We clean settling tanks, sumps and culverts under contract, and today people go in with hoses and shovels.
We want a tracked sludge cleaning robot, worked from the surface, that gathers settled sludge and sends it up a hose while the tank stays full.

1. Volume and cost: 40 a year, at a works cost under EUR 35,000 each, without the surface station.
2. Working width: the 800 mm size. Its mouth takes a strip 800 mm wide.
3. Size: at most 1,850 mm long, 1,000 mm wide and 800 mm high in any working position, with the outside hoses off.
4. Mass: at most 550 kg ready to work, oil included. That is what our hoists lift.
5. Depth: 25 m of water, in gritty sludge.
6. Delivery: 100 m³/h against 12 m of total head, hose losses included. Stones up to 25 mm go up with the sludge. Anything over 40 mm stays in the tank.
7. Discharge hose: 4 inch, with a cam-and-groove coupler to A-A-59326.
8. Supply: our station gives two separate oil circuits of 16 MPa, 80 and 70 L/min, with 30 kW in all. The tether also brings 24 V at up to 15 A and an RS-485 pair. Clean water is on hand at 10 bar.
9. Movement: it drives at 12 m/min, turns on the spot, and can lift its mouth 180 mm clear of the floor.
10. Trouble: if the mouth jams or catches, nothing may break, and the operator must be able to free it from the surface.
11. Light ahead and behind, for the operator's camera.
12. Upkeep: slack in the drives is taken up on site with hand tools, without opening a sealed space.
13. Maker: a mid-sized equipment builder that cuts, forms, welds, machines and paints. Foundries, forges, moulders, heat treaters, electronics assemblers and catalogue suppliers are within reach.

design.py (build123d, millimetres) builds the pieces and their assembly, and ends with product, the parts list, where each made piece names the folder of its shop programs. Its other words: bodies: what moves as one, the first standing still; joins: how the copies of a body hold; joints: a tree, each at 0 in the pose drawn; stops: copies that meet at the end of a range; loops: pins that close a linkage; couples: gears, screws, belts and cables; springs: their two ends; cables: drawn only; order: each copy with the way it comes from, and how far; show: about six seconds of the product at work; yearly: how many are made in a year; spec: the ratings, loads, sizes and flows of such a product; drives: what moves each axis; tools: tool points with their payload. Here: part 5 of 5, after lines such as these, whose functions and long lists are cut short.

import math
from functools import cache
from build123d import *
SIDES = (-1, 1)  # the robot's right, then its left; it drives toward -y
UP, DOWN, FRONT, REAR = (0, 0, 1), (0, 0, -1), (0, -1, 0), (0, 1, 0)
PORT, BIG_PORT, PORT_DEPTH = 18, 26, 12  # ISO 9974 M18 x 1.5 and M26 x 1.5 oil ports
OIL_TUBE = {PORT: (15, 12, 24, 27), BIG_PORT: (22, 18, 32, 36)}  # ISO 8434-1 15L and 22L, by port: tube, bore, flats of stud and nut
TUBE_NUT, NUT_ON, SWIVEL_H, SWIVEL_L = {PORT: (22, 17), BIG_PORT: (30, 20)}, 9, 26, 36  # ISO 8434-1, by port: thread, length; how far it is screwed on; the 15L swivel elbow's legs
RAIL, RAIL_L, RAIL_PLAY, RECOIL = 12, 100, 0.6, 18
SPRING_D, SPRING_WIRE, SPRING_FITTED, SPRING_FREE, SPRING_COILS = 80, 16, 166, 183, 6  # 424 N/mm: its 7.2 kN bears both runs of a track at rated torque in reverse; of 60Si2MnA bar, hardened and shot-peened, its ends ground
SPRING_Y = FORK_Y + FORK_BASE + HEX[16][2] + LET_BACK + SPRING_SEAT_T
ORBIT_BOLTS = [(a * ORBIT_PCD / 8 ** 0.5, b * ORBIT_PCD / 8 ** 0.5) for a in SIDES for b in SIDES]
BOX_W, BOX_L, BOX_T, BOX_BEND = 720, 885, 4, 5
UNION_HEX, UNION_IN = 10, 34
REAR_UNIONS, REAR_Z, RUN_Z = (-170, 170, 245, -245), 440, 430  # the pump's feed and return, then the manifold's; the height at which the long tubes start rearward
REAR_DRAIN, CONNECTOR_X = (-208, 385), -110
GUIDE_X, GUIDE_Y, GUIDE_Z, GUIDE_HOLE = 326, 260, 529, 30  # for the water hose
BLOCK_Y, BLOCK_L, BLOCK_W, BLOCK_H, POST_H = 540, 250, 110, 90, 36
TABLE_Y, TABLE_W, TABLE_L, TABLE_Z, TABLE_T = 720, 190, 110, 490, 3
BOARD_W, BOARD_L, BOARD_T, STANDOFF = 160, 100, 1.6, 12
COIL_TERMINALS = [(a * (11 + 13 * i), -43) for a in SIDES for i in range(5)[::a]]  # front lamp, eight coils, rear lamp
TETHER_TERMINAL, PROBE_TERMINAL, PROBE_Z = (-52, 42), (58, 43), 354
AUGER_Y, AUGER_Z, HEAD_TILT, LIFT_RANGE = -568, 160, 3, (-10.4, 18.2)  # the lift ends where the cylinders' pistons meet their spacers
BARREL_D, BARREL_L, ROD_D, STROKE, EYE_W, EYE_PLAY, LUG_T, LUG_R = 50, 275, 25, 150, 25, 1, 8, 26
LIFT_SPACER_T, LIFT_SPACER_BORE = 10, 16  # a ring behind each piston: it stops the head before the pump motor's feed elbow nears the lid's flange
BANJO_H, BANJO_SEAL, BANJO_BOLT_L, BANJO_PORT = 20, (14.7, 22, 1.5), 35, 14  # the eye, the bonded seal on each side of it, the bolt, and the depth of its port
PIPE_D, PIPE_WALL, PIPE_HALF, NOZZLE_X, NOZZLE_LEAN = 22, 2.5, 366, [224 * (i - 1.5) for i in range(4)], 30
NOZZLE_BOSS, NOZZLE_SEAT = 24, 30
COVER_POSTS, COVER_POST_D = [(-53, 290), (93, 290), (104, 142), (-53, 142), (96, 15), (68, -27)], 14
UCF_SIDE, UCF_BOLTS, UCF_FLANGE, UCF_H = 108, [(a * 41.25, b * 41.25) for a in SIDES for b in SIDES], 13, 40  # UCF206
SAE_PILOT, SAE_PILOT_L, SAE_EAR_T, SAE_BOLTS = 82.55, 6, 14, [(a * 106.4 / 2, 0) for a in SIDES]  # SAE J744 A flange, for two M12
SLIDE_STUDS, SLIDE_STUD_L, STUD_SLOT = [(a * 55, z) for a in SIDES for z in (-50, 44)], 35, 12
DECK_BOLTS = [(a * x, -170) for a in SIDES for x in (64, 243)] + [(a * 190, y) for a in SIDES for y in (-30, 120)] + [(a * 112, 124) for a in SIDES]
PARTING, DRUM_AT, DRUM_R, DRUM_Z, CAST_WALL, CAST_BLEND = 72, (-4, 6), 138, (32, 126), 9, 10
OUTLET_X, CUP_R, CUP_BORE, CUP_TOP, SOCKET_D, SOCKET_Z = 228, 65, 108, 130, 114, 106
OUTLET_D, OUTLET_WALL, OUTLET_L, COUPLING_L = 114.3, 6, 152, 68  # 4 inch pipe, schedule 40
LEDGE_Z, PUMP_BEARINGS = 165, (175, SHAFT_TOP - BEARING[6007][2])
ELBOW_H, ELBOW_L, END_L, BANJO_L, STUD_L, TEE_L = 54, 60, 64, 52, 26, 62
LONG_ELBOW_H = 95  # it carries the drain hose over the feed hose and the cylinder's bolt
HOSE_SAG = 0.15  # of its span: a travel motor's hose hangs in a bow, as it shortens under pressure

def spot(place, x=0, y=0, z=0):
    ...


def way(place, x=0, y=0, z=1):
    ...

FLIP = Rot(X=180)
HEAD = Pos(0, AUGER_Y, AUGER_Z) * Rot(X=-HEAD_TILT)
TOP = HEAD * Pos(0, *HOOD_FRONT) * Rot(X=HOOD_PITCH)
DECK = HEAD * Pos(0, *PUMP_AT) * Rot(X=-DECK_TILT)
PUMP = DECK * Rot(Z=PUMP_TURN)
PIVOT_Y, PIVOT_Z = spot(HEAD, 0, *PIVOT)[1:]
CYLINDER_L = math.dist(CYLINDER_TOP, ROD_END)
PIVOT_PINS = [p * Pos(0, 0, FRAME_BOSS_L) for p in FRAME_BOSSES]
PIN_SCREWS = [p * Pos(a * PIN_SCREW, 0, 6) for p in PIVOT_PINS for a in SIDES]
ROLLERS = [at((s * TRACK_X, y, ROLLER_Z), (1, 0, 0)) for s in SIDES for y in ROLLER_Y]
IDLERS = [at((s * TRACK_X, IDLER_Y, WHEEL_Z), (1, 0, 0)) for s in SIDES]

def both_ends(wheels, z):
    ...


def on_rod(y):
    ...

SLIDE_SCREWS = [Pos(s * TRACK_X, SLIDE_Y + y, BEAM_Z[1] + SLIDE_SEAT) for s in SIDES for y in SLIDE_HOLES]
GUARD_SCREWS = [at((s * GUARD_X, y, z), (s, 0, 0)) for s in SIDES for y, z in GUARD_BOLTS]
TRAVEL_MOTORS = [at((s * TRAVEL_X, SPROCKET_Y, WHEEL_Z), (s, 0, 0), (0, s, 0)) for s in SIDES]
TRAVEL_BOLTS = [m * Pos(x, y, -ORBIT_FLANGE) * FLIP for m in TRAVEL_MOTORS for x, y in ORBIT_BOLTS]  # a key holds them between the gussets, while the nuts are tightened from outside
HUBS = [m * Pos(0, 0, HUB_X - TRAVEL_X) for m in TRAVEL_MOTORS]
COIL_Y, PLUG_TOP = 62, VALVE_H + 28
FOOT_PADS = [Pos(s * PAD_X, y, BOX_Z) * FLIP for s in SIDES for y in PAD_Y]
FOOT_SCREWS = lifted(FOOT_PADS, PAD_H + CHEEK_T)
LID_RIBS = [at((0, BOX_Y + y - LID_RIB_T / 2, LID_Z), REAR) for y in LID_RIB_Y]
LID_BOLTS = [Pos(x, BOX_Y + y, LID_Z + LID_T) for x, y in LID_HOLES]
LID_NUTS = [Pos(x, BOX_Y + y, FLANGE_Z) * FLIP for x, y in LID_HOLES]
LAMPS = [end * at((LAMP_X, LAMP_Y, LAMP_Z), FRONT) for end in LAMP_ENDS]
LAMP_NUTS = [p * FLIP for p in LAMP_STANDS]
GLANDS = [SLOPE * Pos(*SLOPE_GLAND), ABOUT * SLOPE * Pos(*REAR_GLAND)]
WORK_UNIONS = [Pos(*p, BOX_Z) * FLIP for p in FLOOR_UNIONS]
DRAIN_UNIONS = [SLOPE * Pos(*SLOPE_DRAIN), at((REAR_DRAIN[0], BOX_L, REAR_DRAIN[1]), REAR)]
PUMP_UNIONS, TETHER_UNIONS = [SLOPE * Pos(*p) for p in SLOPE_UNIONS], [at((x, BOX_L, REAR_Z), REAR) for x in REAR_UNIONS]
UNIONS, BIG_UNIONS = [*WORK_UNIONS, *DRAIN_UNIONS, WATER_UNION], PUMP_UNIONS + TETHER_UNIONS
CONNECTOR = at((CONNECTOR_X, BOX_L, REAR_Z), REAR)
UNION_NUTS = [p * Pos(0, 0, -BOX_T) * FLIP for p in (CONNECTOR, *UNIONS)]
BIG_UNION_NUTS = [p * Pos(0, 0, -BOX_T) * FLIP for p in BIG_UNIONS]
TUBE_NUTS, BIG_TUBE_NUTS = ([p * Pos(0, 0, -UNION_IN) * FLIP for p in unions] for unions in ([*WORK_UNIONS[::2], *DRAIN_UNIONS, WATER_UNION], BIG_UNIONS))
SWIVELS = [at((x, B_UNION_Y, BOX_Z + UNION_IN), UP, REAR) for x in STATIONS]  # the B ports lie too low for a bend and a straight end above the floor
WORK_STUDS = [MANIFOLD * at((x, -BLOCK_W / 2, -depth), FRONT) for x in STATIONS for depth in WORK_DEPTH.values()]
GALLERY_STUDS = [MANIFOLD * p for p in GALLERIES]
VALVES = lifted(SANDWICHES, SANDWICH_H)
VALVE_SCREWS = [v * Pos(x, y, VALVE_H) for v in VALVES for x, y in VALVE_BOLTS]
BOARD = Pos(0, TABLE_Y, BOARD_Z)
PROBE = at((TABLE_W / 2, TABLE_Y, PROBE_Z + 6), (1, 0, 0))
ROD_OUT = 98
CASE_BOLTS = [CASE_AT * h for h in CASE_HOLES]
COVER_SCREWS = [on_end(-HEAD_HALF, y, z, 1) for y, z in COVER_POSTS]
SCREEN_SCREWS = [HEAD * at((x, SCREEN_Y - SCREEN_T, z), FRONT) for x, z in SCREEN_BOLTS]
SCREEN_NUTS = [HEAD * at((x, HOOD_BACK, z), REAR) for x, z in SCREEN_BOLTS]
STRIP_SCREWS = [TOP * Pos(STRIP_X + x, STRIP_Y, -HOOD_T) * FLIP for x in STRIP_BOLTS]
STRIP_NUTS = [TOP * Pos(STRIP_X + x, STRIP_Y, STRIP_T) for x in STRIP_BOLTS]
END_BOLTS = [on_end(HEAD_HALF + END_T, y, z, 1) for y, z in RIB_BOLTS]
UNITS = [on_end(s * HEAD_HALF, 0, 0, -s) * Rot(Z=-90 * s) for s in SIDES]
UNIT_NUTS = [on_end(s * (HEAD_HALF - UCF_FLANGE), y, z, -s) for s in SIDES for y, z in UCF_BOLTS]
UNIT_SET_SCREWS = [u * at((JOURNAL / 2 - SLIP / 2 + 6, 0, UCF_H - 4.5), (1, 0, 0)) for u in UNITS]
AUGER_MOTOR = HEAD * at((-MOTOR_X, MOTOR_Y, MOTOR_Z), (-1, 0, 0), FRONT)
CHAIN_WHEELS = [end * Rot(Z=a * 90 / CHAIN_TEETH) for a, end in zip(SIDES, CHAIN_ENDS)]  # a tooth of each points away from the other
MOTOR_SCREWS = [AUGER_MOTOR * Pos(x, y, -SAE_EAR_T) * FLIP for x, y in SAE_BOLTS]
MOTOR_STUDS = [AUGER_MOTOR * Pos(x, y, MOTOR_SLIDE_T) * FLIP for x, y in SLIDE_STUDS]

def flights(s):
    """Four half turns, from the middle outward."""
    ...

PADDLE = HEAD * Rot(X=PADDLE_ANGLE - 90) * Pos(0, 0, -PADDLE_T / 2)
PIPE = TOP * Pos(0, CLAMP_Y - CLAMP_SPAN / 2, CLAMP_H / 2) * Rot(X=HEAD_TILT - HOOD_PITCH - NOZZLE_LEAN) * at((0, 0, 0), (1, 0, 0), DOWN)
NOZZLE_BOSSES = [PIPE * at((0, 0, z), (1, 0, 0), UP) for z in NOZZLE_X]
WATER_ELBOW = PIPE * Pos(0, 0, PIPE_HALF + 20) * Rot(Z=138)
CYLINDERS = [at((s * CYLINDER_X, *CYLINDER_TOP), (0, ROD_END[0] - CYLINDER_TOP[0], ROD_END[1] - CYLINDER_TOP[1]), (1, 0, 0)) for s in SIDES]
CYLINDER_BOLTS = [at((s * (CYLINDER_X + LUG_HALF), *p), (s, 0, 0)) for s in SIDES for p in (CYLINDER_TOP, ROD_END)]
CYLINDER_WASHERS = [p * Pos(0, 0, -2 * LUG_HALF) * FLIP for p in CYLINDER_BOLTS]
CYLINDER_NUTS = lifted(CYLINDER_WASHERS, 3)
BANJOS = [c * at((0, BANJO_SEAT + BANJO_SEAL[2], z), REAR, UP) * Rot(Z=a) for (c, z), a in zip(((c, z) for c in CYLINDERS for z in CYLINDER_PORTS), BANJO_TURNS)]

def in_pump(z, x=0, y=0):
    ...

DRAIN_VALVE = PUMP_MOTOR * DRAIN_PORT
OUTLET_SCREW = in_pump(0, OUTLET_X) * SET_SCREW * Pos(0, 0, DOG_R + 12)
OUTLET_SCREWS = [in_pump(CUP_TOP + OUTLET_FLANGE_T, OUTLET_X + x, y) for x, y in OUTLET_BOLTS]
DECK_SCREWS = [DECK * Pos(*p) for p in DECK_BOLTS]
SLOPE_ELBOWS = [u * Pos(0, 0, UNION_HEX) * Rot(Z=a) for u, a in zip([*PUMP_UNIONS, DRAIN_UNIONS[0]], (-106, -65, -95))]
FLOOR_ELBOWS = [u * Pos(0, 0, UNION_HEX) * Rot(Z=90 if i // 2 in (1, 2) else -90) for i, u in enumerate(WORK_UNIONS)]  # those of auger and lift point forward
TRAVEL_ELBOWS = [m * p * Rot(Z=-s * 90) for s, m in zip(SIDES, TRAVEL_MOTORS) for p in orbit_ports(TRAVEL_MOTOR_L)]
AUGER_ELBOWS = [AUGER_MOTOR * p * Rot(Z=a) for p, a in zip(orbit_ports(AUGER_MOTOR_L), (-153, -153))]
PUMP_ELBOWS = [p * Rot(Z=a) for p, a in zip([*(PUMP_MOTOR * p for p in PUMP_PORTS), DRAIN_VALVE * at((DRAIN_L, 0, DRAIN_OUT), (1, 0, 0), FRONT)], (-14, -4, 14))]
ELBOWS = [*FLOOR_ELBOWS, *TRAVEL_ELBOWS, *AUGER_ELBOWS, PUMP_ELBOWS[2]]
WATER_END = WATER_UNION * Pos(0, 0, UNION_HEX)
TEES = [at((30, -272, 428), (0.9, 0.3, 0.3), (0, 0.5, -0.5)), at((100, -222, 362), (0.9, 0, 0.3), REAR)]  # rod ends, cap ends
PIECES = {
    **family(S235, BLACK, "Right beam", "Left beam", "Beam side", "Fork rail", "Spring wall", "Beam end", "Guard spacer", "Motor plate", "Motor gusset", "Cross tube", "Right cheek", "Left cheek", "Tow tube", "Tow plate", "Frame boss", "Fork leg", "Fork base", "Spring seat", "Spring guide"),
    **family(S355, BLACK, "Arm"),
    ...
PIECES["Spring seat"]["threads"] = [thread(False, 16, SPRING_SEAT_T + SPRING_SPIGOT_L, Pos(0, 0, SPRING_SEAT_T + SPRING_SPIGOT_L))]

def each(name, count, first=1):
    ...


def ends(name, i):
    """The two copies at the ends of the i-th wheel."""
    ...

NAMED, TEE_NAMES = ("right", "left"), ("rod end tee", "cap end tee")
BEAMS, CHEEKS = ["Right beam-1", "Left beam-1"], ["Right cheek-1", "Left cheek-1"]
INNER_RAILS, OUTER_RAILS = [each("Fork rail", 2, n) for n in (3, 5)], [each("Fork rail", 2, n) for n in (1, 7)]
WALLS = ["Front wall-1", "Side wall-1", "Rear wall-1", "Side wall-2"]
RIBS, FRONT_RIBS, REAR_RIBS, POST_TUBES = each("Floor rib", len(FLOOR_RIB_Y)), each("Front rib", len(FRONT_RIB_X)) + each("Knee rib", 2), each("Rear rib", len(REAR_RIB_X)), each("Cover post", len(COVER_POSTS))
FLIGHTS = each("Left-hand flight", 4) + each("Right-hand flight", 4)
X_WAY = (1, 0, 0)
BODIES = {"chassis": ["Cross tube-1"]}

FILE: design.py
for i, side in enumerate(NAMED):
    n = i + 1
    BODIES[f"{side} sprocket"] = [f"{name}-{n}" for name in ("Sprocket", "Sprocket hub", "Travel motor shaft", "Hub key", "Hub washer", "Hub bolt")] + each("Sprocket bolt", 5, 5 * i + 1)
    BODIES[f"{side} fork"] = [f"{name}-{n}" for name in ("Fork base", "Idler axle", "Tension rod", "Rod nut", "Tension nut", "Spring seat", "Recoil nut", "Preload nut")] + [f"Rod nut-{n + 2}"] + ends("Fork leg", i) + ends("Idler screw", i) + ends("Idler bearing inner", i) + ends("Idler sleeve", i)
    BODIES[f"{side} idler"] = [f"Idler-{n}"] + ends("Idler bearing outer", i) + ends("Idler seal", i)
    BODIES[f"{side} barrel"] = [f"Cylinder barrel-{n}"] + ends("Banjo", i) + ends("Banjo bolt", i) + ends("Banjo seal", i) + ends("Banjo seal", i + 2)
    BODIES[f"{side} rod"] = [f"Cylinder rod-{n}", f"Rod eye-{n}"]
for i in range(len(ROLLERS)):
    BODIES[f"roller {i + 1}"] = [f"Roller-{i + 1}"] + ends("Roller bearing outer", i) + ends("Roller seal", i)
BODIES["auger"] = (["Auger shaft-1", "Idle stub-1", "Paddle-1", "Sprocket spacer-1", "Chain sprocket-1", "Chain key-1", "Outboard shim-1", "Outboard bearing inner-1"]
                   + FLIGHTS + each("Auger bearing insert", 2) + each("Bearing set screw", 2))
BODIES["auger drive"] = ["Auger motor shaft-1", "Chain sprocket-2", "Chain key-2", "Shaft washer-1", "Shaft bolt-1"]
BODIES["impeller"] = ["Impeller-1", "Pump shaft-1", "Impeller shim-1", "Seal head-1", "Pump motor shaft-1", "Shaft washer-2", "Shaft bolt-2", "Pump bearing inner-1", "Top bearing inner-1"] + each("Impeller key", 2)
BODIES["head"] = [copy for name, count in {
    "Hood": 1, "Right end plate": 1, "Left end plate": 1, "Hood rib": 1, "Right torque tube": 1, "Left torque tube": 1, "Cover O-ring": 1, "Motor O-ring": 1, "End bolt": 3, "Arm": 2, "Arm boss": 2, "Pivot bush": 2, "Suction tray": 1, "Deck frame": 1, "Pump deck": 1, "Deck bolt": len(DECK_BOLTS),
    "Head lug": 4, "Screen": 1, "Screen bolt": 4, "Screen nut": 4, "Deck strip": 1, "Strip bolt": 6, "Strip nut": 6, "Case front": 1, "Case rear": 1, "Case gasket": 1, "Case flange": 1, "Cover dowel": 2,
    "Case cover": 1, "Cover post": len(COVER_POSTS), "Cover seal": len(COVER_POSTS), "Cover screw": len(COVER_POSTS), "Seal carrier": 1, "Outboard bearing outer": 1, "Case washer": 3, "Oil plug": 3, "Case seal": 1, "Skid": 2,
    "Motor slide": 1, "Pilot O-ring": 1, "Slide O-ring": 1, "Slide stud": 4, "Jack lug": 1, "Jack screw": 1, "Jack nut": 1, "Auger motor washer": 4, "Auger bearing": 2, "Bearing stud": 4, "Bearing screw": 4, "Bearing nut": 8, "Chain": 1, "Auger motor": 1, "Auger motor bolt": 2, "Auger motor nut": 4,
    "Spray pipe": 1, "Nozzle boss": 4, "Nozzle": 4, "Pipe cap": 1, "Pipe inlet": 1, "Water elbow": 1, "Clamp half": 4, "Clamp plate": 2, "Clamp bolt": 2, "Clamp nut": 2, "Volute": 1, "Volute bolt": 4,
    "Wear plate": 1, "Wear plate screw": 3, "Pedestal": 1, "Pedestal screw": 6, "Pump bearing outer": 1, "Top bearing outer": 1, "Pump lip seal": 1, "Seal seat": 1, "Seat ring": 1, "Bearing spacer": 1, "Bearing ring": 1, "Pump motor": 1, "Pump motor screw": 4, "Drain valve": 1,
    "Lifting bail": 1, "Bail bolt": 1, "Bail nut": 1, "Outlet tube": 1, "Outlet coupling": 1, "Outlet flange": 1, "Outlet O-ring": 1, "Outlet bolt": 2, "Outlet screw": 1}.items() for copy in each(name, count)]
BODIES.update({name: [copy] for name, copy in zip(TEE_NAMES, each("Hose tee", 2))})

BODIES["head"] += each("Hose elbow", 3, len(ELBOWS) - 2) + each("Large hose elbow", 2, 3) + ["Cylinder bolt-2", "Cylinder bolt-4", "Cylinder washer-2", "Cylinder washer-4", "Cylinder nut-2", "Cylinder nut-4"]


def joined(how, host, *others):
    return [[other, host, how] for other in others]


# Steel weldments are MIG welded, the stainless ones TIG welded, and every cut edge is broken before it is coated.
# Screws without a locking nut go in with medium threadlocker; only those in the ends of shafts are listed
JOINS = [
    *(j for i, beam in enumerate(BEAMS) for j in joined("weld", beam, *INNER_RAILS[i], f"Beam side-{i + 1}", f"Spring wall-{i + 1}", f"Beam end-{i + 1}", f"Motor plate-{i + 1}", *each("Cross tube", 2))
      + joined("weld", f"Beam side-{i + 1}", *OUTER_RAILS[i], f"Spring wall-{i + 1}", f"Beam end-{i + 1}", *each("Guard spacer", 3, 3 * i + 1))),
    *(j for i, cheek in enumerate(CHEEKS) for j in joined("weld", cheek, *each("Cross tube", 2), f"Frame boss-{i + 1}")),
    *(j for i, beam in enumerate(BEAMS) for gusset in ends("Motor gusset", i) for j in joined("weld", gusset, beam, f"Motor plate-{i + 1}")),
    *joined("weld", "Tow tube-1", "Tow plate-1", *CHEEKS),
    *(j for i in range(2) for j in joined("weld", f"Fork base-{i + 1}", *ends("Fork leg", i))),
    *(j for wheel, count in (("Roller", 6), ("Idler", 2)) for i in range(count)
      for j in joined("press", f"{wheel}-{i + 1}", *ends(f"{wheel} bearing outer", i), *ends(f"{wheel} seal", i)) + joined("press", f"{wheel} axle-{i + 1}", *ends(f"{wheel} bearing inner", i), *ends(f"{wheel} sleeve", i))),
    *joined("weld", "Floor-1", *WALLS, *RIBS, *each("Foot pad", 4), *each("Manifold post", 4), "Board table-1"),
    *(j for rib in FRONT_RIBS for j in joined("weld", rib, "Floor-1", "Front wall-1", RIBS[0])),
    *(j for rib in REAR_RIBS for j in joined("weld", rib, "Floor-1", "Rear wall-1", RIBS[-1])), ["Grommet-1", "Hose guide-1", "snap"],
    *joined("weld", "Lid flange-1", *WALLS, *each("Lid nut", len(LID_NUTS))), *([a, b, "weld"] for a, b in zip(WALLS, WALLS[1:] + WALLS[:1])),
    *joined("weld", "Lid-1", *each("Lid rib", len(LID_RIBS))), *joined("weld", "Front wall-1", *each("Box lug", 4)), *joined("weld", "Rear wall-1", "Water bracket-1"), *joined("weld", "Side wall-2", "Hose guide-1"),
    *(j for i in range(2) for j in joined("weld", f"Side wall-{i + 1}", *ends("Lifting eye", i), *ends("Lamp gusset", i), *RIBS) + joined("weld", f"Lamp stand-{i + 1}", *ends("Lamp gusset", i))),
    *joined("press", "Board table-1", *each("Standoff", 6)),
    *joined("weld", "Hood-1", "Right end plate-1", "Hood rib-1", *each("Arm", 2), *each("Head lug", 4), *each("Screen nut", 4), "Suction tray-1", "Deck frame-1"), ["Suction tray-1", "Deck frame-1", "weld"],
    *joined("weld", "Right torque tube-1", "Hood-1", "Arm-1", "Right end plate-1", "Skid-1"), *joined("weld", "Left torque tube-1", "Hood-1", "Arm-2", "Hood rib-1", "Skid-2"),
    *(j for n in (1, 2) for j in joined("weld", f"Arm-{n}", f"Arm boss-{n}", "Suction tray-1", "Deck frame-1") + joined("press", f"Arm boss-{n}", f"Pivot bush-{n}")),
    *joined("weld", "Right end plate-1", "Case front-1", "Case rear-1", *POST_TUBES, "Jack lug-1", *each("Slide stud", 4), *each("Bearing stud", 4)), *joined("weld", "Case flange-1", "Case front-1", "Case rear-1"),
    ["Case gasket-1", "Case cover-1", "glue"], *joined("press", "Case cover-1", "Outboard bearing outer-1", *each("Cover dowel", 2)),
    *joined("weld", "Auger shaft-1", "Idle stub-1", "Paddle-1", *FLIGHTS[:5]), *joined("weld", "Idle stub-1", *FLIGHTS[5:]),
    ["Outboard bearing inner-1", "Auger shaft-1", "press"], ["Sprocket spacer-1", "Auger shaft-1", "glue"], ["Case seal-1", "Seal carrier-1", "press"], ["Seal carrier-1", "Right end plate-1", "press"],
    *([a, b, "weld"] for hand in (FLIGHTS[:4], FLIGHTS[4:]) for a, b in zip(hand, hand[1:])), ["Case front-1", "Case rear-1", "weld"],
    *joined("weld", "Spray pipe-1", "Pipe cap-1", "Pipe inlet-1", *each("Nozzle boss", 4)),
    *joined("weld", "Outlet tube-1", "Outlet coupling-1", "Outlet flange-1"),
    *joined("press", "Pump shaft-1", "Pump bearing inner-1", "Top bearing inner-1"), ["Pump lip seal-1", "Bearing ring-1", "press"],
    ["Seal head-1", "Pump shaft-1", "press"], ["Seal seat-1", "Pedestal-1", "press"],  # they grip by their own rubber rings, and the seal's spring holds them against shoulder and ledge
    ["Seat ring-1", "Pedestal-1", "snap"],
    ["Shaft bolt-1", "Auger motor shaft-1", "glue"], ["Shaft bolt-2", "Pump shaft-1", "glue"],  # threadlocker
    *([f"Hub bolt-{n}", f"Travel motor shaft-{n}", "glue"] for n in (1, 2)),
    ["Clamp half-2", "Spray pipe-1", "clamp"], ["Clamp half-4", "Spray pipe-1", "clamp"],
]


def hinge(name, on, place, axis=None, **more):
    return {"name": name, "type": "hinge", "on": on, "moves": more.pop("moves", name), "at": spot(place), "axis": axis or way(place), **more}


JOINTS = [
    hinge("head lift", "chassis", Pos(0, PIVOT_Y, PIVOT_Z), (-1, 0, 0), moves="head", range=LIFT_RANGE),
    hinge("auger drive", "head", AUGER_MOTOR, X_WAY), hinge("auger", "head", HEAD, X_WAY), hinge("impeller", "head", in_pump(PUMP_BEARINGS[0]), way(PUMP, z=-1)),
    *(hinge(f"roller {i + 1}", "chassis", p) for i, p in enumerate(ROLLERS)),
    *({**hinge(name, "head", p, slack=True), "type": "ball"} for name, p in zip(TEE_NAMES, TEES)),
    *(j for side, hub, idler, cylinder in zip(NAMED, HUBS, IDLERS, CYLINDERS) for j in (
        hinge(f"{side} track", "chassis", hub, X_WAY, moves=f"{side} sprocket"),
        {"name": f"{side} recoil", "type": "slide", "on": "chassis", "moves": f"{side} fork", "at": spot(idler), "axis": REAR, "range": [0, RECOIL]},
        hinge(f"{side} idler", f"{side} fork", idler),
        hinge(f"{side} barrel", "chassis", cylinder, X_WAY),
        {"name": f"{side} rod", "type": "slide", "on": f"{side} barrel", "moves": f"{side} rod", "at": spot(cylinder, z=BARREL_L), "axis": way(cylinder), "range": [LIFT_SPACER_T - ROD_OUT, STROKE - ROD_OUT]})),
]


# ---------------------------------------------------------------- order of assembly
def put(names, source=None, travel=None, **more):
    return {"put": [names] if isinstance(names, str) else list(names), **({"from": source, "travel": travel} if source else {}), **more}


def fit(name, places, travel, first=1):
    """Each copy comes in along its own z; those that come the same way share a step."""
    ways = {}
    for copy, place in zip(each(name, len(places), first), places):
        ways.setdefault(tuple(round(v, 6) + 0.0 for v in way(place)), []).append(copy)
    return [put(names, source, travel) for source, names in ways.items()]


def led(copy, place, travel, *moves):
    """A copy that leaves along its own z, then by further moves."""
    return put(copy, path=[tuple(Vector(way(place)) * travel), *moves])


def group(name, *steps):
    return {"group": name, "steps": list(steps)}


def wheel_steps(wheel, i):
    (a, b), x = ends(f"{wheel} bearing inner", i), [(-1, 0, 0), X_WAY]
    return [put(f"{wheel}-{i + 1}"), put(f"{wheel} axle-{i + 1}", X_WAY, 110),
            *(put(pair, source, 40) for pair, source in zip(zip((a, b), ends(f"{wheel} bearing outer", i)), x)),
            *(put(copy, source, 30) for name in ("sleeve", "seal") for copy, source in zip(ends(f"{wheel} {name}", i), x))]


def into_box(copy, place, travel=45):
    """From inside the enclosure, out through its hatch."""
    x, y, z = spot(place, z=travel)
    lane = max(-170, min(170, x)) if y < BLOCK_Y else math.copysign(170, x)
    moves = [(lane - x, 0, 0), (0, max(150, min(720, y)) - y, 520 - z), (0, 0, 200)]
    return led(copy, place, travel, *(move for move in moves if any(move)))


def in_head(y, z=0):
    """A move rearward and upward, as the head lies."""
    return tuple(Vector(spot(HEAD, 0, y, z)) - HEAD.position)


def off_end_plate(y, z):
    """The moves that take a screw clear of the right end plate: forward or rearward, whichever is nearer."""
    return [in_head(0, -66 - z), in_head(-200)] if z < UCF_SIDE / 2 else [in_head(math.copysign(150, y), 40)]


def motor_bolts(i):
    """Out of the flange, and away between the gussets."""
    return [led(copy, bolt, 41, tuple(Vector(way(TRAVEL_MOTORS[i], x, 0, 0)) * 25), tuple(Vector(way(bolt)) * 30), (0, 0, -150))
            for copy, bolt, (x, _) in zip(each("Travel motor bolt", 4, 4 * i + 1), TRAVEL_BOLTS[4 * i:], ORBIT_BOLTS)]


def track_unit(i, s):
    n, out = i + 1, (s, 0, 0)
    return [
        group(f"idler {n}", *wheel_steps("Idler", i)),
        group(f"fork {n}", put(f"Fork base-{n}"), *fit("Fork leg", both_ends(IDLERS[i:n], 0), 20, 2 * i + 1), put(f"@idler {n}", FRONT, 250), *fit("Idler screw", both_ends(IDLERS[i:n], 0), 30, 2 * i + 1),
              group(f"spring rod {n}", put(f"Tension rod-{n}"), put(f"Tension nut-{n}", FRONT, 80), *(put(copy, REAR, 240) for copy in (f"Spring seat-{n}", f"Rod nut-{n + 2}", f"Recoil nut-{n}", f"Recoil spring-{n}", f"Spring guide-{n}"))),
              put(f"@spring rod {n}", REAR, 60), put(f"Rod nut-{n}", path=[(0, -45, 0), (0, 0, 60)])),
        put(f"@fork {n}", FRONT, 560), put(f"Preload nut-{n}", path=[(0, 42, 0), (0, 0, -140)]),
        *(step for k in range(3 * i, 3 * n) for step in (group(f"roller {k + 1}", *wheel_steps("Roller", k)), put(f"@roller {k + 1}", DOWN, 90))),
        put(f"Top slide-{n}", UP, 50),
        put([f"Travel motor-{n}", f"Travel motor shaft-{n}"], path=[(-8 * s, 0, 0), (0, 300, 0)]),
        *motor_bolts(i), put(each("Travel motor nut", 4, 4 * i + 1), out, 60),
        put(f"Hub key-{n}", way(HUBS[i], 1, 0, 0), 40), put(f"Sprocket hub-{n}", out, 120), put(f"Sprocket-{n}", out, 90), put(each("Sprocket bolt", 5, 5 * i + 1), out, 80),
        put(f"Hub washer-{n}", out, 20), put(f"Hub bolt-{n}", out, 90),
    ]


HEAD_UP, HEAD_REAR, PUMP_UP, PUMP_DOWN, TOP_UP, KEY_SIDE = way(HEAD), way(HEAD, 0, 1, 0), way(PUMP), way(PUMP, z=-1), way(TOP), way(PUMP, 1, 0, 0)
RIGHT = (-1, 0, 0)
ORDER = [
    *(group(f"side {i + 1}", put(f"Beam side-{i + 1}"), put(each("Guard spacer", 3, 3 * i + 1), (s, 0, 0), 15), put(OUTER_RAILS[i], (-s, 0, 0), 20)) for i, s in enumerate(SIDES)),
    *(group(f"beam {i + 1}", put(beam), put(INNER_RAILS[i], FRONT, 110), put([f"Spring wall-{i + 1}", f"Beam end-{i + 1}"], DOWN, 150), put(f"@side {i + 1}", (s, 0, 0), 30), put(f"Motor plate-{i + 1}", (-s, 0, 0), 30),
            put(ends("Motor gusset", i), (-s, 0, 0), 30))
      for i, (s, beam) in enumerate(zip(SIDES, BEAMS))),
    *(group(f"cheek {i + 1}", put(cheek), put(f"Frame boss-{i + 1}", (-s, 0, 0), 20)) for i, (s, cheek) in enumerate(zip(SIDES, CHEEKS))),
    put("Cross tube-1"), put("@cheek 1", UP, 80), put("Cross tube-2", DOWN, 80), put("@cheek 2", UP, 80), group("tow bar", put("Tow tube-1"), put("Tow plate-1", X_WAY, 200)), put("@tow bar", REAR, 100),
    put("@beam 1", RIGHT, 50), put("@beam 2", X_WAY, 50),
    *(step for i, s in enumerate(SIDES) for step in track_unit(i, s)),
    *fit("Roller bolt", both_ends(ROLLERS, 0), 30), *fit("Slide washer", SLIDE_SCREWS, 30), *fit("Slide screw", SLIDE_SCREWS, 50),
    *fit("Hose elbow", TRAVEL_ELBOWS, 120, len(FLOOR_ELBOWS) + 1),
    put(each("Track", 2), in_place="wound"),  # they are endless, and go on while the forks are let back along their rods
    put("Right guard-1", RIGHT, 50), put("Left guard-1", X_WAY, 50), *fit("Guard washer", GUARD_SCREWS, 10), *fit("Guard bolt", GUARD_SCREWS, 25),

    group("manifold", put("Manifold-1"), *fit("Tube stud", WORK_STUDS, 20), *fit("Gallery stud", GALLERY_STUDS, 20), put(["Relief block-1"] + each("Lock block", 3), UP, 20),
          put(["Auger valve-1", "Lift valve-1"] + each("Track valve", 2), UP, 20), *fit("Valve screw", VALVE_SCREWS, 130)),
    group("flange", put("Lid flange-1"), *fit("Lid nut", LID_NUTS, 15)),
    group("table", put("Board table-1"), put(each("Standoff", 6), DOWN, 160)),
    group("enclosure", put("Floor-1"), *fit("Foot pad", FOOT_PADS, 20), put(each("Manifold post", 4), UP, 50), put(RIBS, UP, 50), put(FRONT_RIBS + REAR_RIBS, UP, 240), put("@table", UP, 240),
          *(put(wall, source, 200) for wall, source in zip(WALLS, (FRONT, RIGHT, REAR, X_WAY))),
          put("@flange", UP, 30), put(ends("Lifting eye", 0), RIGHT, 20), put(ends("Lifting eye", 1), X_WAY, 20), put(each("Box lug", 4), FRONT, 60), put(each("Lamp gusset", 4), UP, 120),
          put(each("Lamp stand", 2), UP, 90), put(["Water bracket-1", "Hose guide-1"], UP, 120), put("Grommet-1", FRONT, 15),
          *fit("Bulkhead union", UNIONS, 50), *fit("Large bulkhead union", BIG_UNIONS, 50), put("Tether connector-1", REAR, 30),
          *(into_box(f"Bulkhead nut-{i + 1}", p) for i, p in enumerate(UNION_NUTS[:-1])), put(f"Bulkhead nut-{len(UNION_NUTS)}", RIGHT, 50), *(into_box(f"Large bulkhead nut-{i + 1}", p) for i, p in enumerate(BIG_UNION_NUTS)),
          *fit("Gland", GLANDS, 15), *(into_box(f"Gland nut-{i + 1}", g * Pos(0, 0, -BOX_T) * FLIP) for i, g in enumerate(GLANDS)),
          put([f"{name} coupling-1" for name in ("Pump feed", "Pump return", "Tether", "Return", "Drain")], REAR, 20),
          put("Leak probe-1", path=[(30, 0, 0), (0, 0, 300)]), put("Probe nut-1", path=[(-20, 0, 0), (0, 0, 60), (0, -90, 0), (0, 0, 240)]),
          put("Driver board-1", UP, 120), put(each("Board screw", 6), UP, 120), put("@manifold", UP, 260), put(each("Manifold screw", 4), UP, 260),
          *(into_box(f"{name}-{i + 1}", p, 15) for name, places in (("Swivel elbow", SWIVELS), ("Tube nut", TUBE_NUTS[:-1]), ("Large tube nut", BIG_TUBE_NUTS)) for i, p in reversed(list(enumerate(places)))),
          put(f"Tube nut-{len(TUBE_NUTS)}", RIGHT, 30),
          *fit("Hose elbow", FLOOR_ELBOWS, 20), put("Water hose end-1", X_WAY, 20),
          *(step for i, s in enumerate(SIDES) for step in (put([f"Lamp-{i + 1}", f"Lamp glass-{i + 1}"], UP, 30), led(f"Lamp nut-{i + 1}", LAMP_NUTS[i], 10, (60 * s, 0, 0)))),
          group("lid", put("Lid-1"), put(each("Lid rib", len(LID_RIBS)), DOWN, 20)), put("Lid gasket-1", UP, 60), put("@lid", UP, 80), *fit("Lid bolt", LID_BOLTS, 40)),
    put("@enclosure", UP, 120), *fit("Foot bolt", FOOT_SCREWS, 25),

    group("auger", put("Auger shaft-1"), put("Idle stub-1", X_WAY, 60), put("Paddle-1", way(PADDLE, 0, 1, 0), 30),
          *(put(copy, way(p, 0, s, 0), 100) for s, names in zip(SIDES, (FLIGHTS[:4], FLIGHTS[4:])) for copy, p in zip(names, flights(s)))),
    group("case", put("Right end plate-1"), put(POST_TUBES, RIGHT, 20), put("Case rear-1", RIGHT, 50), put("Case front-1", RIGHT, 50), put("Case flange-1", RIGHT, 20), put(["Jack lug-1"] + each("Slide stud", 4) + each("Bearing stud", 4), X_WAY, 20)),
    group("cover", put("Case cover-1"), put("Outboard bearing outer-1", X_WAY, 20), put(each("Cover dowel", 2), X_WAY, 20), put("Case gasket-1", X_WAY, 20)),
    group("carrier", put("Seal carrier-1"), put("Case seal-1", X_WAY, 20)),
    group("jack", put("Jack screw-1"), put("Jack nut-1", way(HEAD, z=-1), 30)),
    group("spray bar", put("Spray pipe-1"), put("Pipe cap-1", RIGHT, 15), put("Pipe inlet-1", X_WAY, 15), *fit("Nozzle boss", NOZZLE_BOSSES, 15), *fit("Nozzle", NOZZLE_BOSSES, 15), put("Water elbow-1", X_WAY, 15)),
    group("outlet", put("Outlet tube-1"), put("Outlet coupling-1", PUMP_UP, 20), put("Outlet flange-1", way(PUMP, 0, 1, 0), 30), put("Outlet O-ring-1", PUMP_DOWN, 20)),
    group("spindle", put("Pump shaft-1"), put(["Pump bearing inner-1", "Pump bearing outer-1"], PUMP_DOWN, 140), put("Bearing spacer-1", PUMP_UP, 90), put(["Top bearing inner-1", "Top bearing outer-1"], PUMP_UP, 20),
          group("seal carrier", put("Bearing ring-1"), put("Pump lip seal-1", PUMP_DOWN, 15)), put("@seal carrier", PUMP_DOWN, 110), put("Seal head-1", PUMP_DOWN, 100)),
    group("pump motor", put(["Pump motor-1", "Pump motor shaft-1"]), put("Impeller key-2", KEY_SIDE, 60), put("Drain valve-1", way(DRAIN_VALVE), 40), *fit("Hose elbow", PUMP_ELBOWS[2:], 11, len(ELBOWS))),
    group("auger motor", put(["Auger motor-1", "Auger motor shaft-1"]), *(put(copy, RIGHT, 70) for copy in ("Pilot O-ring-1", "Motor slide-1", "Slide O-ring-1")),
          *(led(copy, screw, 26, tuple(Vector(way(AUGER_MOTOR, x, 0, 0)) * 60)) for copy, screw, (x, _) in zip(each("Auger motor bolt", 2), MOTOR_SCREWS, SAE_BOLTS))),
    group("cartridge", put("Pedestal-1"), put("Seal seat-1", PUMP_UP, 170), put("Seat ring-1", PUMP_UP, 170), put("@spindle", PUMP_UP, 220), put("Impeller shim-1", PUMP_DOWN, 60),
          put("Impeller key-1", KEY_SIDE, 140), put("Impeller-1", PUMP_DOWN, 60), put("Shaft washer-2", PUMP_DOWN, 40), put("Shaft bolt-2", PUMP_DOWN, 50), put("Case washer-3", PUMP_UP, 150), put("Oil plug-3", PUMP_UP, 150),
          put("Lifting bail-1", way(PUMP, 0, -1, 0), 90), put("Bail bolt-1", KEY_SIDE, 90), put("Bail nut-1", way(PUMP, -1, 0, 0), 90)),
    group("pump", put("Volute-1"), put("Wear plate-1", PUMP_UP, 110), put(each("Wear plate screw", 3), PUMP_UP, 120), put("Cover O-ring-1", PUMP_UP, 20), put("@cartridge", PUMP_UP, 100), put(each("Pedestal screw", 6), PUMP_UP, 150),
          put("Motor O-ring-1", PUMP_UP, 20), put("@pump motor", PUMP_UP, 50), put(each("Pump motor screw", 4), PUMP_UP, 190), *fit("Large hose elbow", PUMP_ELBOWS[:2], 11, 3),
          put("@outlet", PUMP_UP, 40), *fit("Outlet bolt", OUTLET_SCREWS, 220), put("Outlet screw-1", way(OUTLET_SCREW), 20), put("Pump deck-1", PUMP_DOWN, 20), put(each("Volute bolt", 4), PUMP_DOWN, 30)),
    *(group(f"arm {i + 1}", put(f"Arm-{i + 1}"), put(f"Arm boss-{i + 1}", (-s, 0, 0), 30)) for i, s in enumerate(SIDES)),
    *(group(f"flange unit {i + 1}", put([f"Auger bearing-{i + 1}", f"Auger bearing insert-{i + 1}"])) for i in range(2)),
    group("head", put("Hood-1"), put("@case", RIGHT, 50), put("Hood rib-1", X_WAY, 20), put(each("Head lug", 4), HEAD_UP, 90),
          put("Suction tray-1", HEAD_REAR, 40), put("@arm 1", RIGHT, 40), put("@arm 2", X_WAY, 40), put(["Right torque tube-1", "Left torque tube-1"], HEAD_REAR, 440), put(each("Skid", 2), way(HEAD, z=-1), 40),
          put("Deck frame-1", path=[tuple(Vector(way(DECK, 0, 1, 0)) * 4), tuple(Vector(PUMP_UP) * 30), (0, 60, 200)]),
          *(led(copy, nut, 15, (math.copysign(60, nut.position.X), 0, 0), in_head(550)) for copy, nut in zip(each("Screen nut", 4), SCREEN_NUTS)),
          put("Pivot bush-1", X_WAY, 40), put("Pivot bush-2", RIGHT, 40), put("Screen-1", way(HEAD, 0, -1, 0), 180), *fit("Screen bolt", SCREEN_SCREWS, 180),
          put("Deck strip-1", TOP_UP, 10), *(led(copy, screw, 45, in_head(-150)) for copy, screw in zip(each("Strip bolt", 6), STRIP_SCREWS)), *fit("Strip nut", STRIP_NUTS, 20),
          put(["Clamp half-1", "Clamp half-3"], TOP_UP, 30), led("@spray bar", TOP, 14, in_head(-120)), put(["Clamp half-2", "Clamp half-4"], TOP_UP, 30), put(each("Clamp plate", 2), TOP_UP, 20), put(each("Clamp bolt", 2), TOP_UP, 70),
          put(each("Clamp nut", 2), way(TOP, z=-1), 20), *(led(name, UNITS[0], 36, in_head(-150)) for name in ("@carrier", "@flange unit 1")), put(each("Bearing nut", 4), X_WAY, 40),
          put("@auger", X_WAY, 900), put("@flange unit 2", X_WAY, 60), put("Left end plate-1", X_WAY, 30), *fit("End bolt", END_BOLTS, 30), put(each("Bearing screw", 4), X_WAY, 50),
          put("@jack", HEAD_UP, 200), put("@auger motor", path=[(56, 0, 0), (0, 0, 180)]),
          *(led(copy, stud, 26, tuple(Vector(way(AUGER_MOTOR, x, max(y, 0), 0)) * 70)) for name in ("Auger motor washer", "Auger motor nut") for copy, stud, (x, y) in zip(each(name, 4), MOTOR_STUDS, SLIDE_STUDS)),
          put("Sprocket spacer-1", RIGHT, 80), *(put(f"Chain key-{i + 1}", path=[tuple(Vector(way(w, 1, 0, 0)) * 6), (-60, 0, 0)]) for i, w in enumerate(CHAIN_WHEELS)),
          put(each("Chain sprocket", 2), RIGHT, 60), put("Shaft washer-1", RIGHT, 20), put("Shaft bolt-1", RIGHT, 30), put("Outboard shim-1", RIGHT, 20), put("Outboard bearing inner-1", RIGHT, 20), put("Chain-1", in_place="wound"),
          put("@cover", RIGHT, 70), *(led(copy, screw, travel, *off_end_plate(*p)) for name, travel in (("Cover seal", 8), ("Cover screw", 66)) for copy, screw, p in zip(each(name, len(COVER_SCREWS)), COVER_SCREWS, COVER_POSTS)),
          *(led(f"Bearing nut-{n}", UNIT_NUTS[n - 1], 20, in_head(-200)) for n in (8, 7, 6, 5)), *fit("Bearing set screw", UNIT_SET_SCREWS, 80),
          *fit("Case washer", CASE_BOLTS, 10), *fit("Oil plug", CASE_BOLTS, 25),
          put("@pump", PUMP_UP, 300), *fit("Deck bolt", DECK_SCREWS, 400), *fit("Hose elbow", AUGER_ELBOWS, 20, len(ELBOWS) - 2)),
    put("@head", FRONT, 400), *fit("Pivot pin", PIVOT_PINS, 80), *fit("Pin screw", PIN_SCREWS, 25), *fit("Grease nipple", PIVOT_PINS, 15),
    *(put([f"Cylinder barrel-{i + 1}", f"Cylinder rod-{i + 1}", f"Rod eye-{i + 1}"], UP, 300) for i in range(2)),
    *fit("Cylinder bolt", CYLINDER_BOLTS, 80), *fit("Cylinder washer", CYLINDER_WASHERS, 30), *fit("Cylinder nut", CYLINDER_NUTS, 30),
    *fit("Banjo seal", BANJOS, 20), *fit("Banjo", BANJOS, 20), *fit("Banjo seal", BANJOS, 20, len(BANJOS) + 1), *fit("Banjo bolt", BANJOS, 40),
    *fit("Large hose elbow", SLOPE_ELBOWS[:2], 20), *fit("Long hose elbow", SLOPE_ELBOWS[2:], 20), put("Hose tee-1", path=[(0, -110, 0), (0, 0, 300)]), put("Hose tee-2", path=[(60, 80, 0), (0, 0, 350)]),
]


# ---------------------------------------------------------------- hoses, tubes and cables
def mouth(body, place, x, y, z, out):
    """Where a line leaves a fitting, and which way."""
    return [body, spot(place, x, y, z), way(place, *out)]


def elbow(place, body="chassis", height=ELBOW_H):
    return mouth(body, place, ELBOW_L, 0, height, X_WAY)


def banjo(i):
    return mouth(f"{NAMED[i // 2]} barrel", BANJOS[i], BANJO_L, 0, BANJO_H / 2, X_WAY)


def tee(i, out):
    return mouth(TEE_NAMES[i], TEES[i], *(TEE_L * v for v in out), out)


def run(i):
    """Straight through a tee, from one cylinder to the other."""
    return [("head" if k else TEE_NAMES[i], *spot(TEES[i], z=k * TEE_L), way(TEES[i])) for k in (-1, 0, 1)]


def line(d, finish, start, *rest):
    """rest: (body, x, y, z) on the way, with a direction if it has to keep one, then the far mouth."""
    *between, (body, end, out) = rest
    points = [Vector(start[1]), *(Vector(p[1:4]) for p in between), Vector(end)]
    ways = [((b - a).normalized() + (c - b).normalized()).normalized() for a, b, c in zip(points, points[1:], points[2:])]
    return {"d": d, "finish": finish, "through": [start, *([p[0], p[1:4], p[4] if len(p) > 4 else tuple(w)] for p, w in zip(between, ways)), [body, end, tuple(-Vector(out))]]}


def hose(d, *points):
    return line(d, "#48484a rubber", *points)


def sagging_hose(d, start, end):
    a, b = Vector(start[1]), Vector(end[1])
    return hose(d, start, (start[0], *((a + b) / 2 + Vector(DOWN) * HOSE_SAG * (b - a).length)), end)


def stud(place):
    return mouth("chassis", place, 0, 0, STUD_L, UP)


def inner(union):
    return mouth("chassis", union, 0, 0, -UNION_IN, DOWN)


def bends(d, *corners):
    """The points of a way of straight runs, and bends of three diameters' radius."""
    corners, points = [Vector(p) for p in corners], []
    for a, b, c in zip(corners, corners[1:], corners[2:]):
        into, out = (b - a).normalized(), (c - b).normalized()
        half = math.radians(into.get_angle(out)) / 2
        reach, cut = 3 * d * math.tan(half), 3 * d * (1 / math.cos(half) - 1)
        if reach > 0.1:
            points += [(b - into * reach, into), (b + (out - into).normalized() * cut, (into + out).normalized()), (b + out * reach, out)]
    return [("chassis", *p, tuple(w)) for p, w in points]


def ahead(end, length):
    return Vector(end[1]) + Vector(end[2]) * length


def bent(d, finish, start, first, *rest):
    """first: from the start to the first corner; rest: further corners, from the last to the end, and the end."""
    *between, last, end = rest
    return line(d, finish, start, *bends(d, start[1], ahead(start, first), *between, ahead(end, last), end[1]), end)


def tube(port, *way_on):
    return bent(OIL_TUBE[port][0], "zinc steel", *way_on)


def down_to(union, z):
    """How far a tube runs from a union in the slope until it is at the height z."""
    return (z - inner(union)[1][2]) / inner(union)[2][2]


def terminal(x, y):
    return mouth("chassis", BOARD, x, y, BOARD_T + 10, UP)


def lead(d, *way_on):
    return bent(d, "black rubber", *way_on)


def lamp_lead(i, outside, inside):
    end, gland = terminal(*COIL_TERMINALS[-i]), spot(GLANDS[i], z=22)
    return line(5, "black rubber", mouth(C, LAMPS[i], 0, -12, -52, DOWN), *((C, *p) for p in outside), (C, *gland, way(GLANDS[i], z=-1)), *bends(5, gland, spot(GLANDS[i], z=-30), inside, ahead(end, 30), end[1]), end)


COILS = [(v, a) for v in VALVES for a in SIDES]
C, H, RB, LB = "chassis", "head", "right barrel", "left barrel"

# Oil: the 30 kW surface station has two circuits of 16 MPa, each with its own pump, so the sludge pump can't starve the drives. No two of the five couplings in the rear wall are alike.
#   Sludge pump: 73 L/min for 2500 rpm, straight through the enclosure in 22 x 2 tubes (4.8 m/s). The station starts it, lets it coast and reverses it to clear a jam; its motor has a case drain.
#   Drives: 61 L/min (auger 40, each track 8.5, lift 4) in 22 x 2 tubes to the manifold (4 m/s), and in 15 x 1.5 tubes on (5.9 m/s at most).
#   When the station reports the sludge pump at full pressure, the driver board holds the drives to 39 L/min in all.
#   Auger: a proportional valve over a cross relief block. Lift and tracks: a proportional valve over a counterbalance block each. The lift's two tees feed both cylinders.
# 24 V, 12 A at most, and an RS-485 pair: from the surface cabinet, by the tether connector and a 4 x 2.5 mm2 cable to the driver board, behind a 15 A fuse.
#   Each of the eight coils (1.25 A) and of the two lamps (0.63 A) has a pulsed low-side switch with a flyback diode and a 2 x 0.75 mm2 cable.
# The stop buttons of cabinet and handset cut the 24 V at the surface and unload both circuits; every spool then springs back to rest.
# The enclosure is dry, and is leak-tested with 0.3 MPa outside. The coils lose their heat to the oil in the manifold; water or oil that gets in runs along the floor to the leak probe.
# The pump motor's feed and drain hoses hang in loops that take the whole lift, and bend on about three diameters.
# Each of the two wears a woven abrasion sleeve over its whole length, slipped on before the last end is crimped.
# Every tube ends straight for two lengths of its nut or more.
# Water: by its own hose, from the coupling at the rear of the left shoulder to the spray bar.
CABLES = [
    hose(20, elbow(PUMP_ELBOWS[0], H), (C, -97, -78, 448, (-17, -8, -23)), (C, -137, -91, 423, (-29, -5, -5)), (C, -184, -92, 432, (-25, 4, 16)), (C, -217, -73, 479, (-6, 14, 26)), elbow(SLOPE_ELBOWS[0])),
    hose(20, elbow(PUMP_ELBOWS[1], H), (H, 49, -229, 451, (0, 13, -27)), (H, 69, -200, 407, (20, 15, -16)), (C, 203, -105, 451, (18, 16, 19)), elbow(SLOPE_ELBOWS[1])),
    hose(20, elbow(PUMP_ELBOWS[2], H), (C, -135, -120, 419, (-28, 9, -7)), (C, -202, -116, 425, (-26, -3, 15)), (C, -237, -119, 468, (-9, 2, 28)), elbow(SLOPE_ELBOWS[2], height=LONG_ELBOW_H)),
    hose(20, elbow(AUGER_ELBOWS[1], H), (H, -108, -458, 429, (7, 14, -25)), (H, -122, -361, 364, (-12, 24, -13)), (H, -164, -269, 317, (-6, 29, -7)), (H, -147, -151, 321, (9, 29, 1)), (C, -108, -5, 286, (6, 29, -7)), elbow(FLOOR_ELBOWS[2])),
    hose(20, elbow(AUGER_ELBOWS[0], H), (H, -158, -416, 444, (7, 23, -19)), (H, -149, -355, 393, (1, 23, -19)), (H, -147, -266, 333, (3, 27, -13)), (H, -93, -114, 330, (12, 28, -2)), (C, -52, 18, 286, (5, 28, -10)), elbow(FLOOR_ELBOWS[3])),
    hose(17, banjo(1), (H, -111, -328, 414, (27, 8, -9)), *run(0), (H, 114, -234, 453, (20, 22, 1)), (LB, 264, -189, 483, (23, -19, 3)), banjo(3)),
    hose(17, banjo(0), (RB, -230, -243, 439, (25, -5, -16)), (H, -63, -249, 356, (27, 1, -13)), *run(1), (H, 193, -223, 383, (29, -2, -8)), (LB, 310, -230, 410, (16, -3, 25)), (LB, 321, -226, 453, (-2, 8, 29)), banjo(2)),
    hose(17, tee(0, X_WAY), (H, 88, -157, 328, (18, 24, -5)), (C, 60, 11, 305, (-7, 27, -12)), elbow(FLOOR_ELBOWS[5])),
    hose(17, tee(1, X_WAY), (H, 106, -94, 350, (4, 28, -10)), (C, 99, 36, 282, (-4, 28, -9)), elbow(FLOOR_ELBOWS[4])),
    *(sagging_hose(20, elbow(TRAVEL_ELBOWS[2 * i + port]), elbow(FLOOR_ELBOWS[6 * i + port])) for port in range(2) for i in range(2)),

    hose(21, mouth(H, WATER_ELBOW, 88, 0, 9, X_WAY), (H, 366, -385, 338), (H, 338, -270, 356), (C, 346, -140, 412), (C, 382, 0, 466), (C, 376, 120, 520),
         (C, GUIDE_X, GUIDE_Y, GUIDE_Z, REAR), (C, 335, 420, 545), (C, 378, 660, 590), mouth(C, WATER_END, 0, 0, END_L, UP)),
    *(tube(PORT, stud(port), 40, stud(port)[1][2] - inner(union)[1][2], inner(union)) for port, union in zip(WORK_STUDS[::2], WORK_UNIONS[::2])),
    *(tube(PORT, stud(port), 130, 55, mouth(C, swivel, SWIVEL_L - 8, 0, SWIVEL_H, X_WAY)) for port, swivel in zip(WORK_STUDS[1::2], SWIVELS)),
    *(tube(BIG_PORT, stud(port), abs(x - stud(port)[1][0]), 218, inner(union)) for port, union, x in zip(GALLERY_STUDS, TETHER_UNIONS[2:], REAR_UNIONS[2:])),
    *(tube(BIG_PORT, inner(front), down_to(front, RUN_Z), 120, inner(rear)) for front, rear in zip(PUMP_UNIONS, TETHER_UNIONS)),
    tube(PORT, inner(DRAIN_UNIONS[0]), down_to(DRAIN_UNIONS[0], RUN_Z), (REAR_DRAIN[0], 725, REAR_Z), 55, inner(DRAIN_UNIONS[1])),
    *(lead(5, mouth(C, v, 0, a * COIL_Y, PLUG_TOP, UP), 17, spot(v, -9 * (a < 0), COIL_Y + 30, PLUG_TOP + 17), spot(BOARD, t[0], t[1] - 27, BOARD_T + 27), 17, terminal(*t)) for (v, a), t in zip(COILS, COIL_TERMINALS[1:])),
    lamp_lead(0, [(-326, 242, 577), (-340, 205, 563), (-328, 85, 563), (-278, 44, 597), (-205, 46, 594)], (-150, 620, 530)),
    lamp_lead(1, [(326, 643, 577), (340, 680, 563), (322, 820, 560), (268, 878, 556)], (170, 775, 520)),
    lead(9, mouth(C, CONNECTOR, 0, 0, -18, DOWN), 55, (-115, TABLE_Y + TETHER_TERMINAL[1], 542), 31, terminal(*TETHER_TERMINAL)),
    lead(3, mouth(C, PROBE, 0, 0, 12, UP), 15, (115, 755, 530), 19, terminal(*PROBE_TERMINAL)),
]

product = {
    "name": "Tracked sludge cleaning robot",
    "yearly": 40,
    "pieces": PIECES,
    "bodies": BODIES,
    "joins": JOINS,
    "joints": JOINTS,
    "loops": [{"between": [f"{side} rod", "head"], "at": spot(c, z=CYLINDER_L), "axis": X_WAY} for side, c in zip(NAMED, CYLINDERS)],
    "couples": [{"follows": "auger", "drive": "auger drive", "between": ["Chain sprocket-1", "Chain sprocket-2"], "belt": "Chain-1"},
                *({"follows": f"{side} idler", "drive": f"{side} track", "between": [f"Idler-{i + 1}", f"Sprocket-{i + 1}"], "belt": f"Track-{i + 1}"} for i, side in enumerate(NAMED)),
                *({"follows": f"roller {k + 1}", "drive": f"{NAMED[k // 3]} track", "between": [f"Roller-{k + 1}", f"Sprocket-{k // 3 + 1}"], "belt": f"Track-{k // 3 + 1}"} for k in range(len(ROLLERS)))],
    "stops": [{"joint": f"{side} recoil", "at": end, "between": [f"{nut}-{i + 1}", f"{stop}-{i + 1}"]} for i, side in enumerate(NAMED) for end, nut, stop in ((0, "Preload nut", "Spring wall"), (RECOIL, "Recoil nut", "Spring guide"))],
    "springs": [{"copy": f"Recoil spring-{i + 1}", "from": [f"{side} fork", spot(p)], "to": ["chassis", spot(p, z=SPRING_FITTED)]} for i, (side, p) in enumerate(zip(NAMED, on_rod(SPRING_Y)))],
    # Orbital motors: 400 cm3 gives 860 N m at 16 MPa; 200 cm3 gives 350 at its relief valves' 13 MPa. The piston motor gives 64 stalled, and 52 after the losses at full flow.
    # The brakes are the counterbalance blocks, which shut the oil in
    "drives": [*({"joint": f"{side} track", "by": [f"Travel motor-{i + 1}", f"Travel motor shaft-{i + 1}"], "rated": 400, "peak": 800, "speed": 126, "brake": True} for i, side in enumerate(NAMED)),
               {"joint": "head lift", "by": ["Cylinder barrel-1", "Cylinder rod-1"], "rated": 4000, "peak": 6000, "speed": 8, "brake": True},
               {"joint": "auger drive", "by": ["Auger motor-1", "Auger motor shaft-1"], "rated": 250, "peak": 350, "speed": 1200},
               {"joint": "impeller", "by": ["Pump motor-1", "Pump motor shaft-1"], "rated": 52, "peak": 64, "speed": 15000}],
    "tools": [{"on": "Hood-1", "at": spot(HEAD), "payload_kg": 25}],  # sludge in the head and the full hose's end: an estimate
    "cables": CABLES,
    "order": ORDER,
    "show": [{"move": {"head lift": 14}, "seconds": 1.2},
             {"move": {"head lift": -5, "auger drive": 360, "impeller": 720}, "seconds": 1.4},
             {"move": {"right track": 360, "left track": 360, "auger drive": 1440, "impeller": 3600}, "seconds": 2.6, "steady": True},
             {"move": {"head lift": 0, "right track": 288, "left track": 432}, "seconds": 1}],
    "spec": {"size": [1600, 850, None], "grams": 470000, "volts": 24, "ip": 68,
             "loads": [{"joint": "auger", "newton_metres": 350}, {"joint": "head lift", "newton_metres": 1900},  # a jam; a caught head, at which the robot tips
                       {"in": "Manifold-1", "bar": 160}, {"in": "Volute-1", "bar": 2.5}, {"in": "Spray pipe-1", "bar": 10}],
             "flows": [{"of": "water", "bar": 10, "in": spot(PIPE, z=PIPE_HALF + 5), "out": spot(NOZZLE_BOSSES[0], z=NOZZLE_SEAT + 20), "bore": 1.5},
                       {"of": "sludge", "bar": 2.5, "in": spot(PUMP, z=DRUM_Z[0] + 2), "out": spot(PUMP, OUTLET_X, 0, SOCKET_Z + OUTLET_L + COUPLING_L - 15), "bore": 35}]},
}
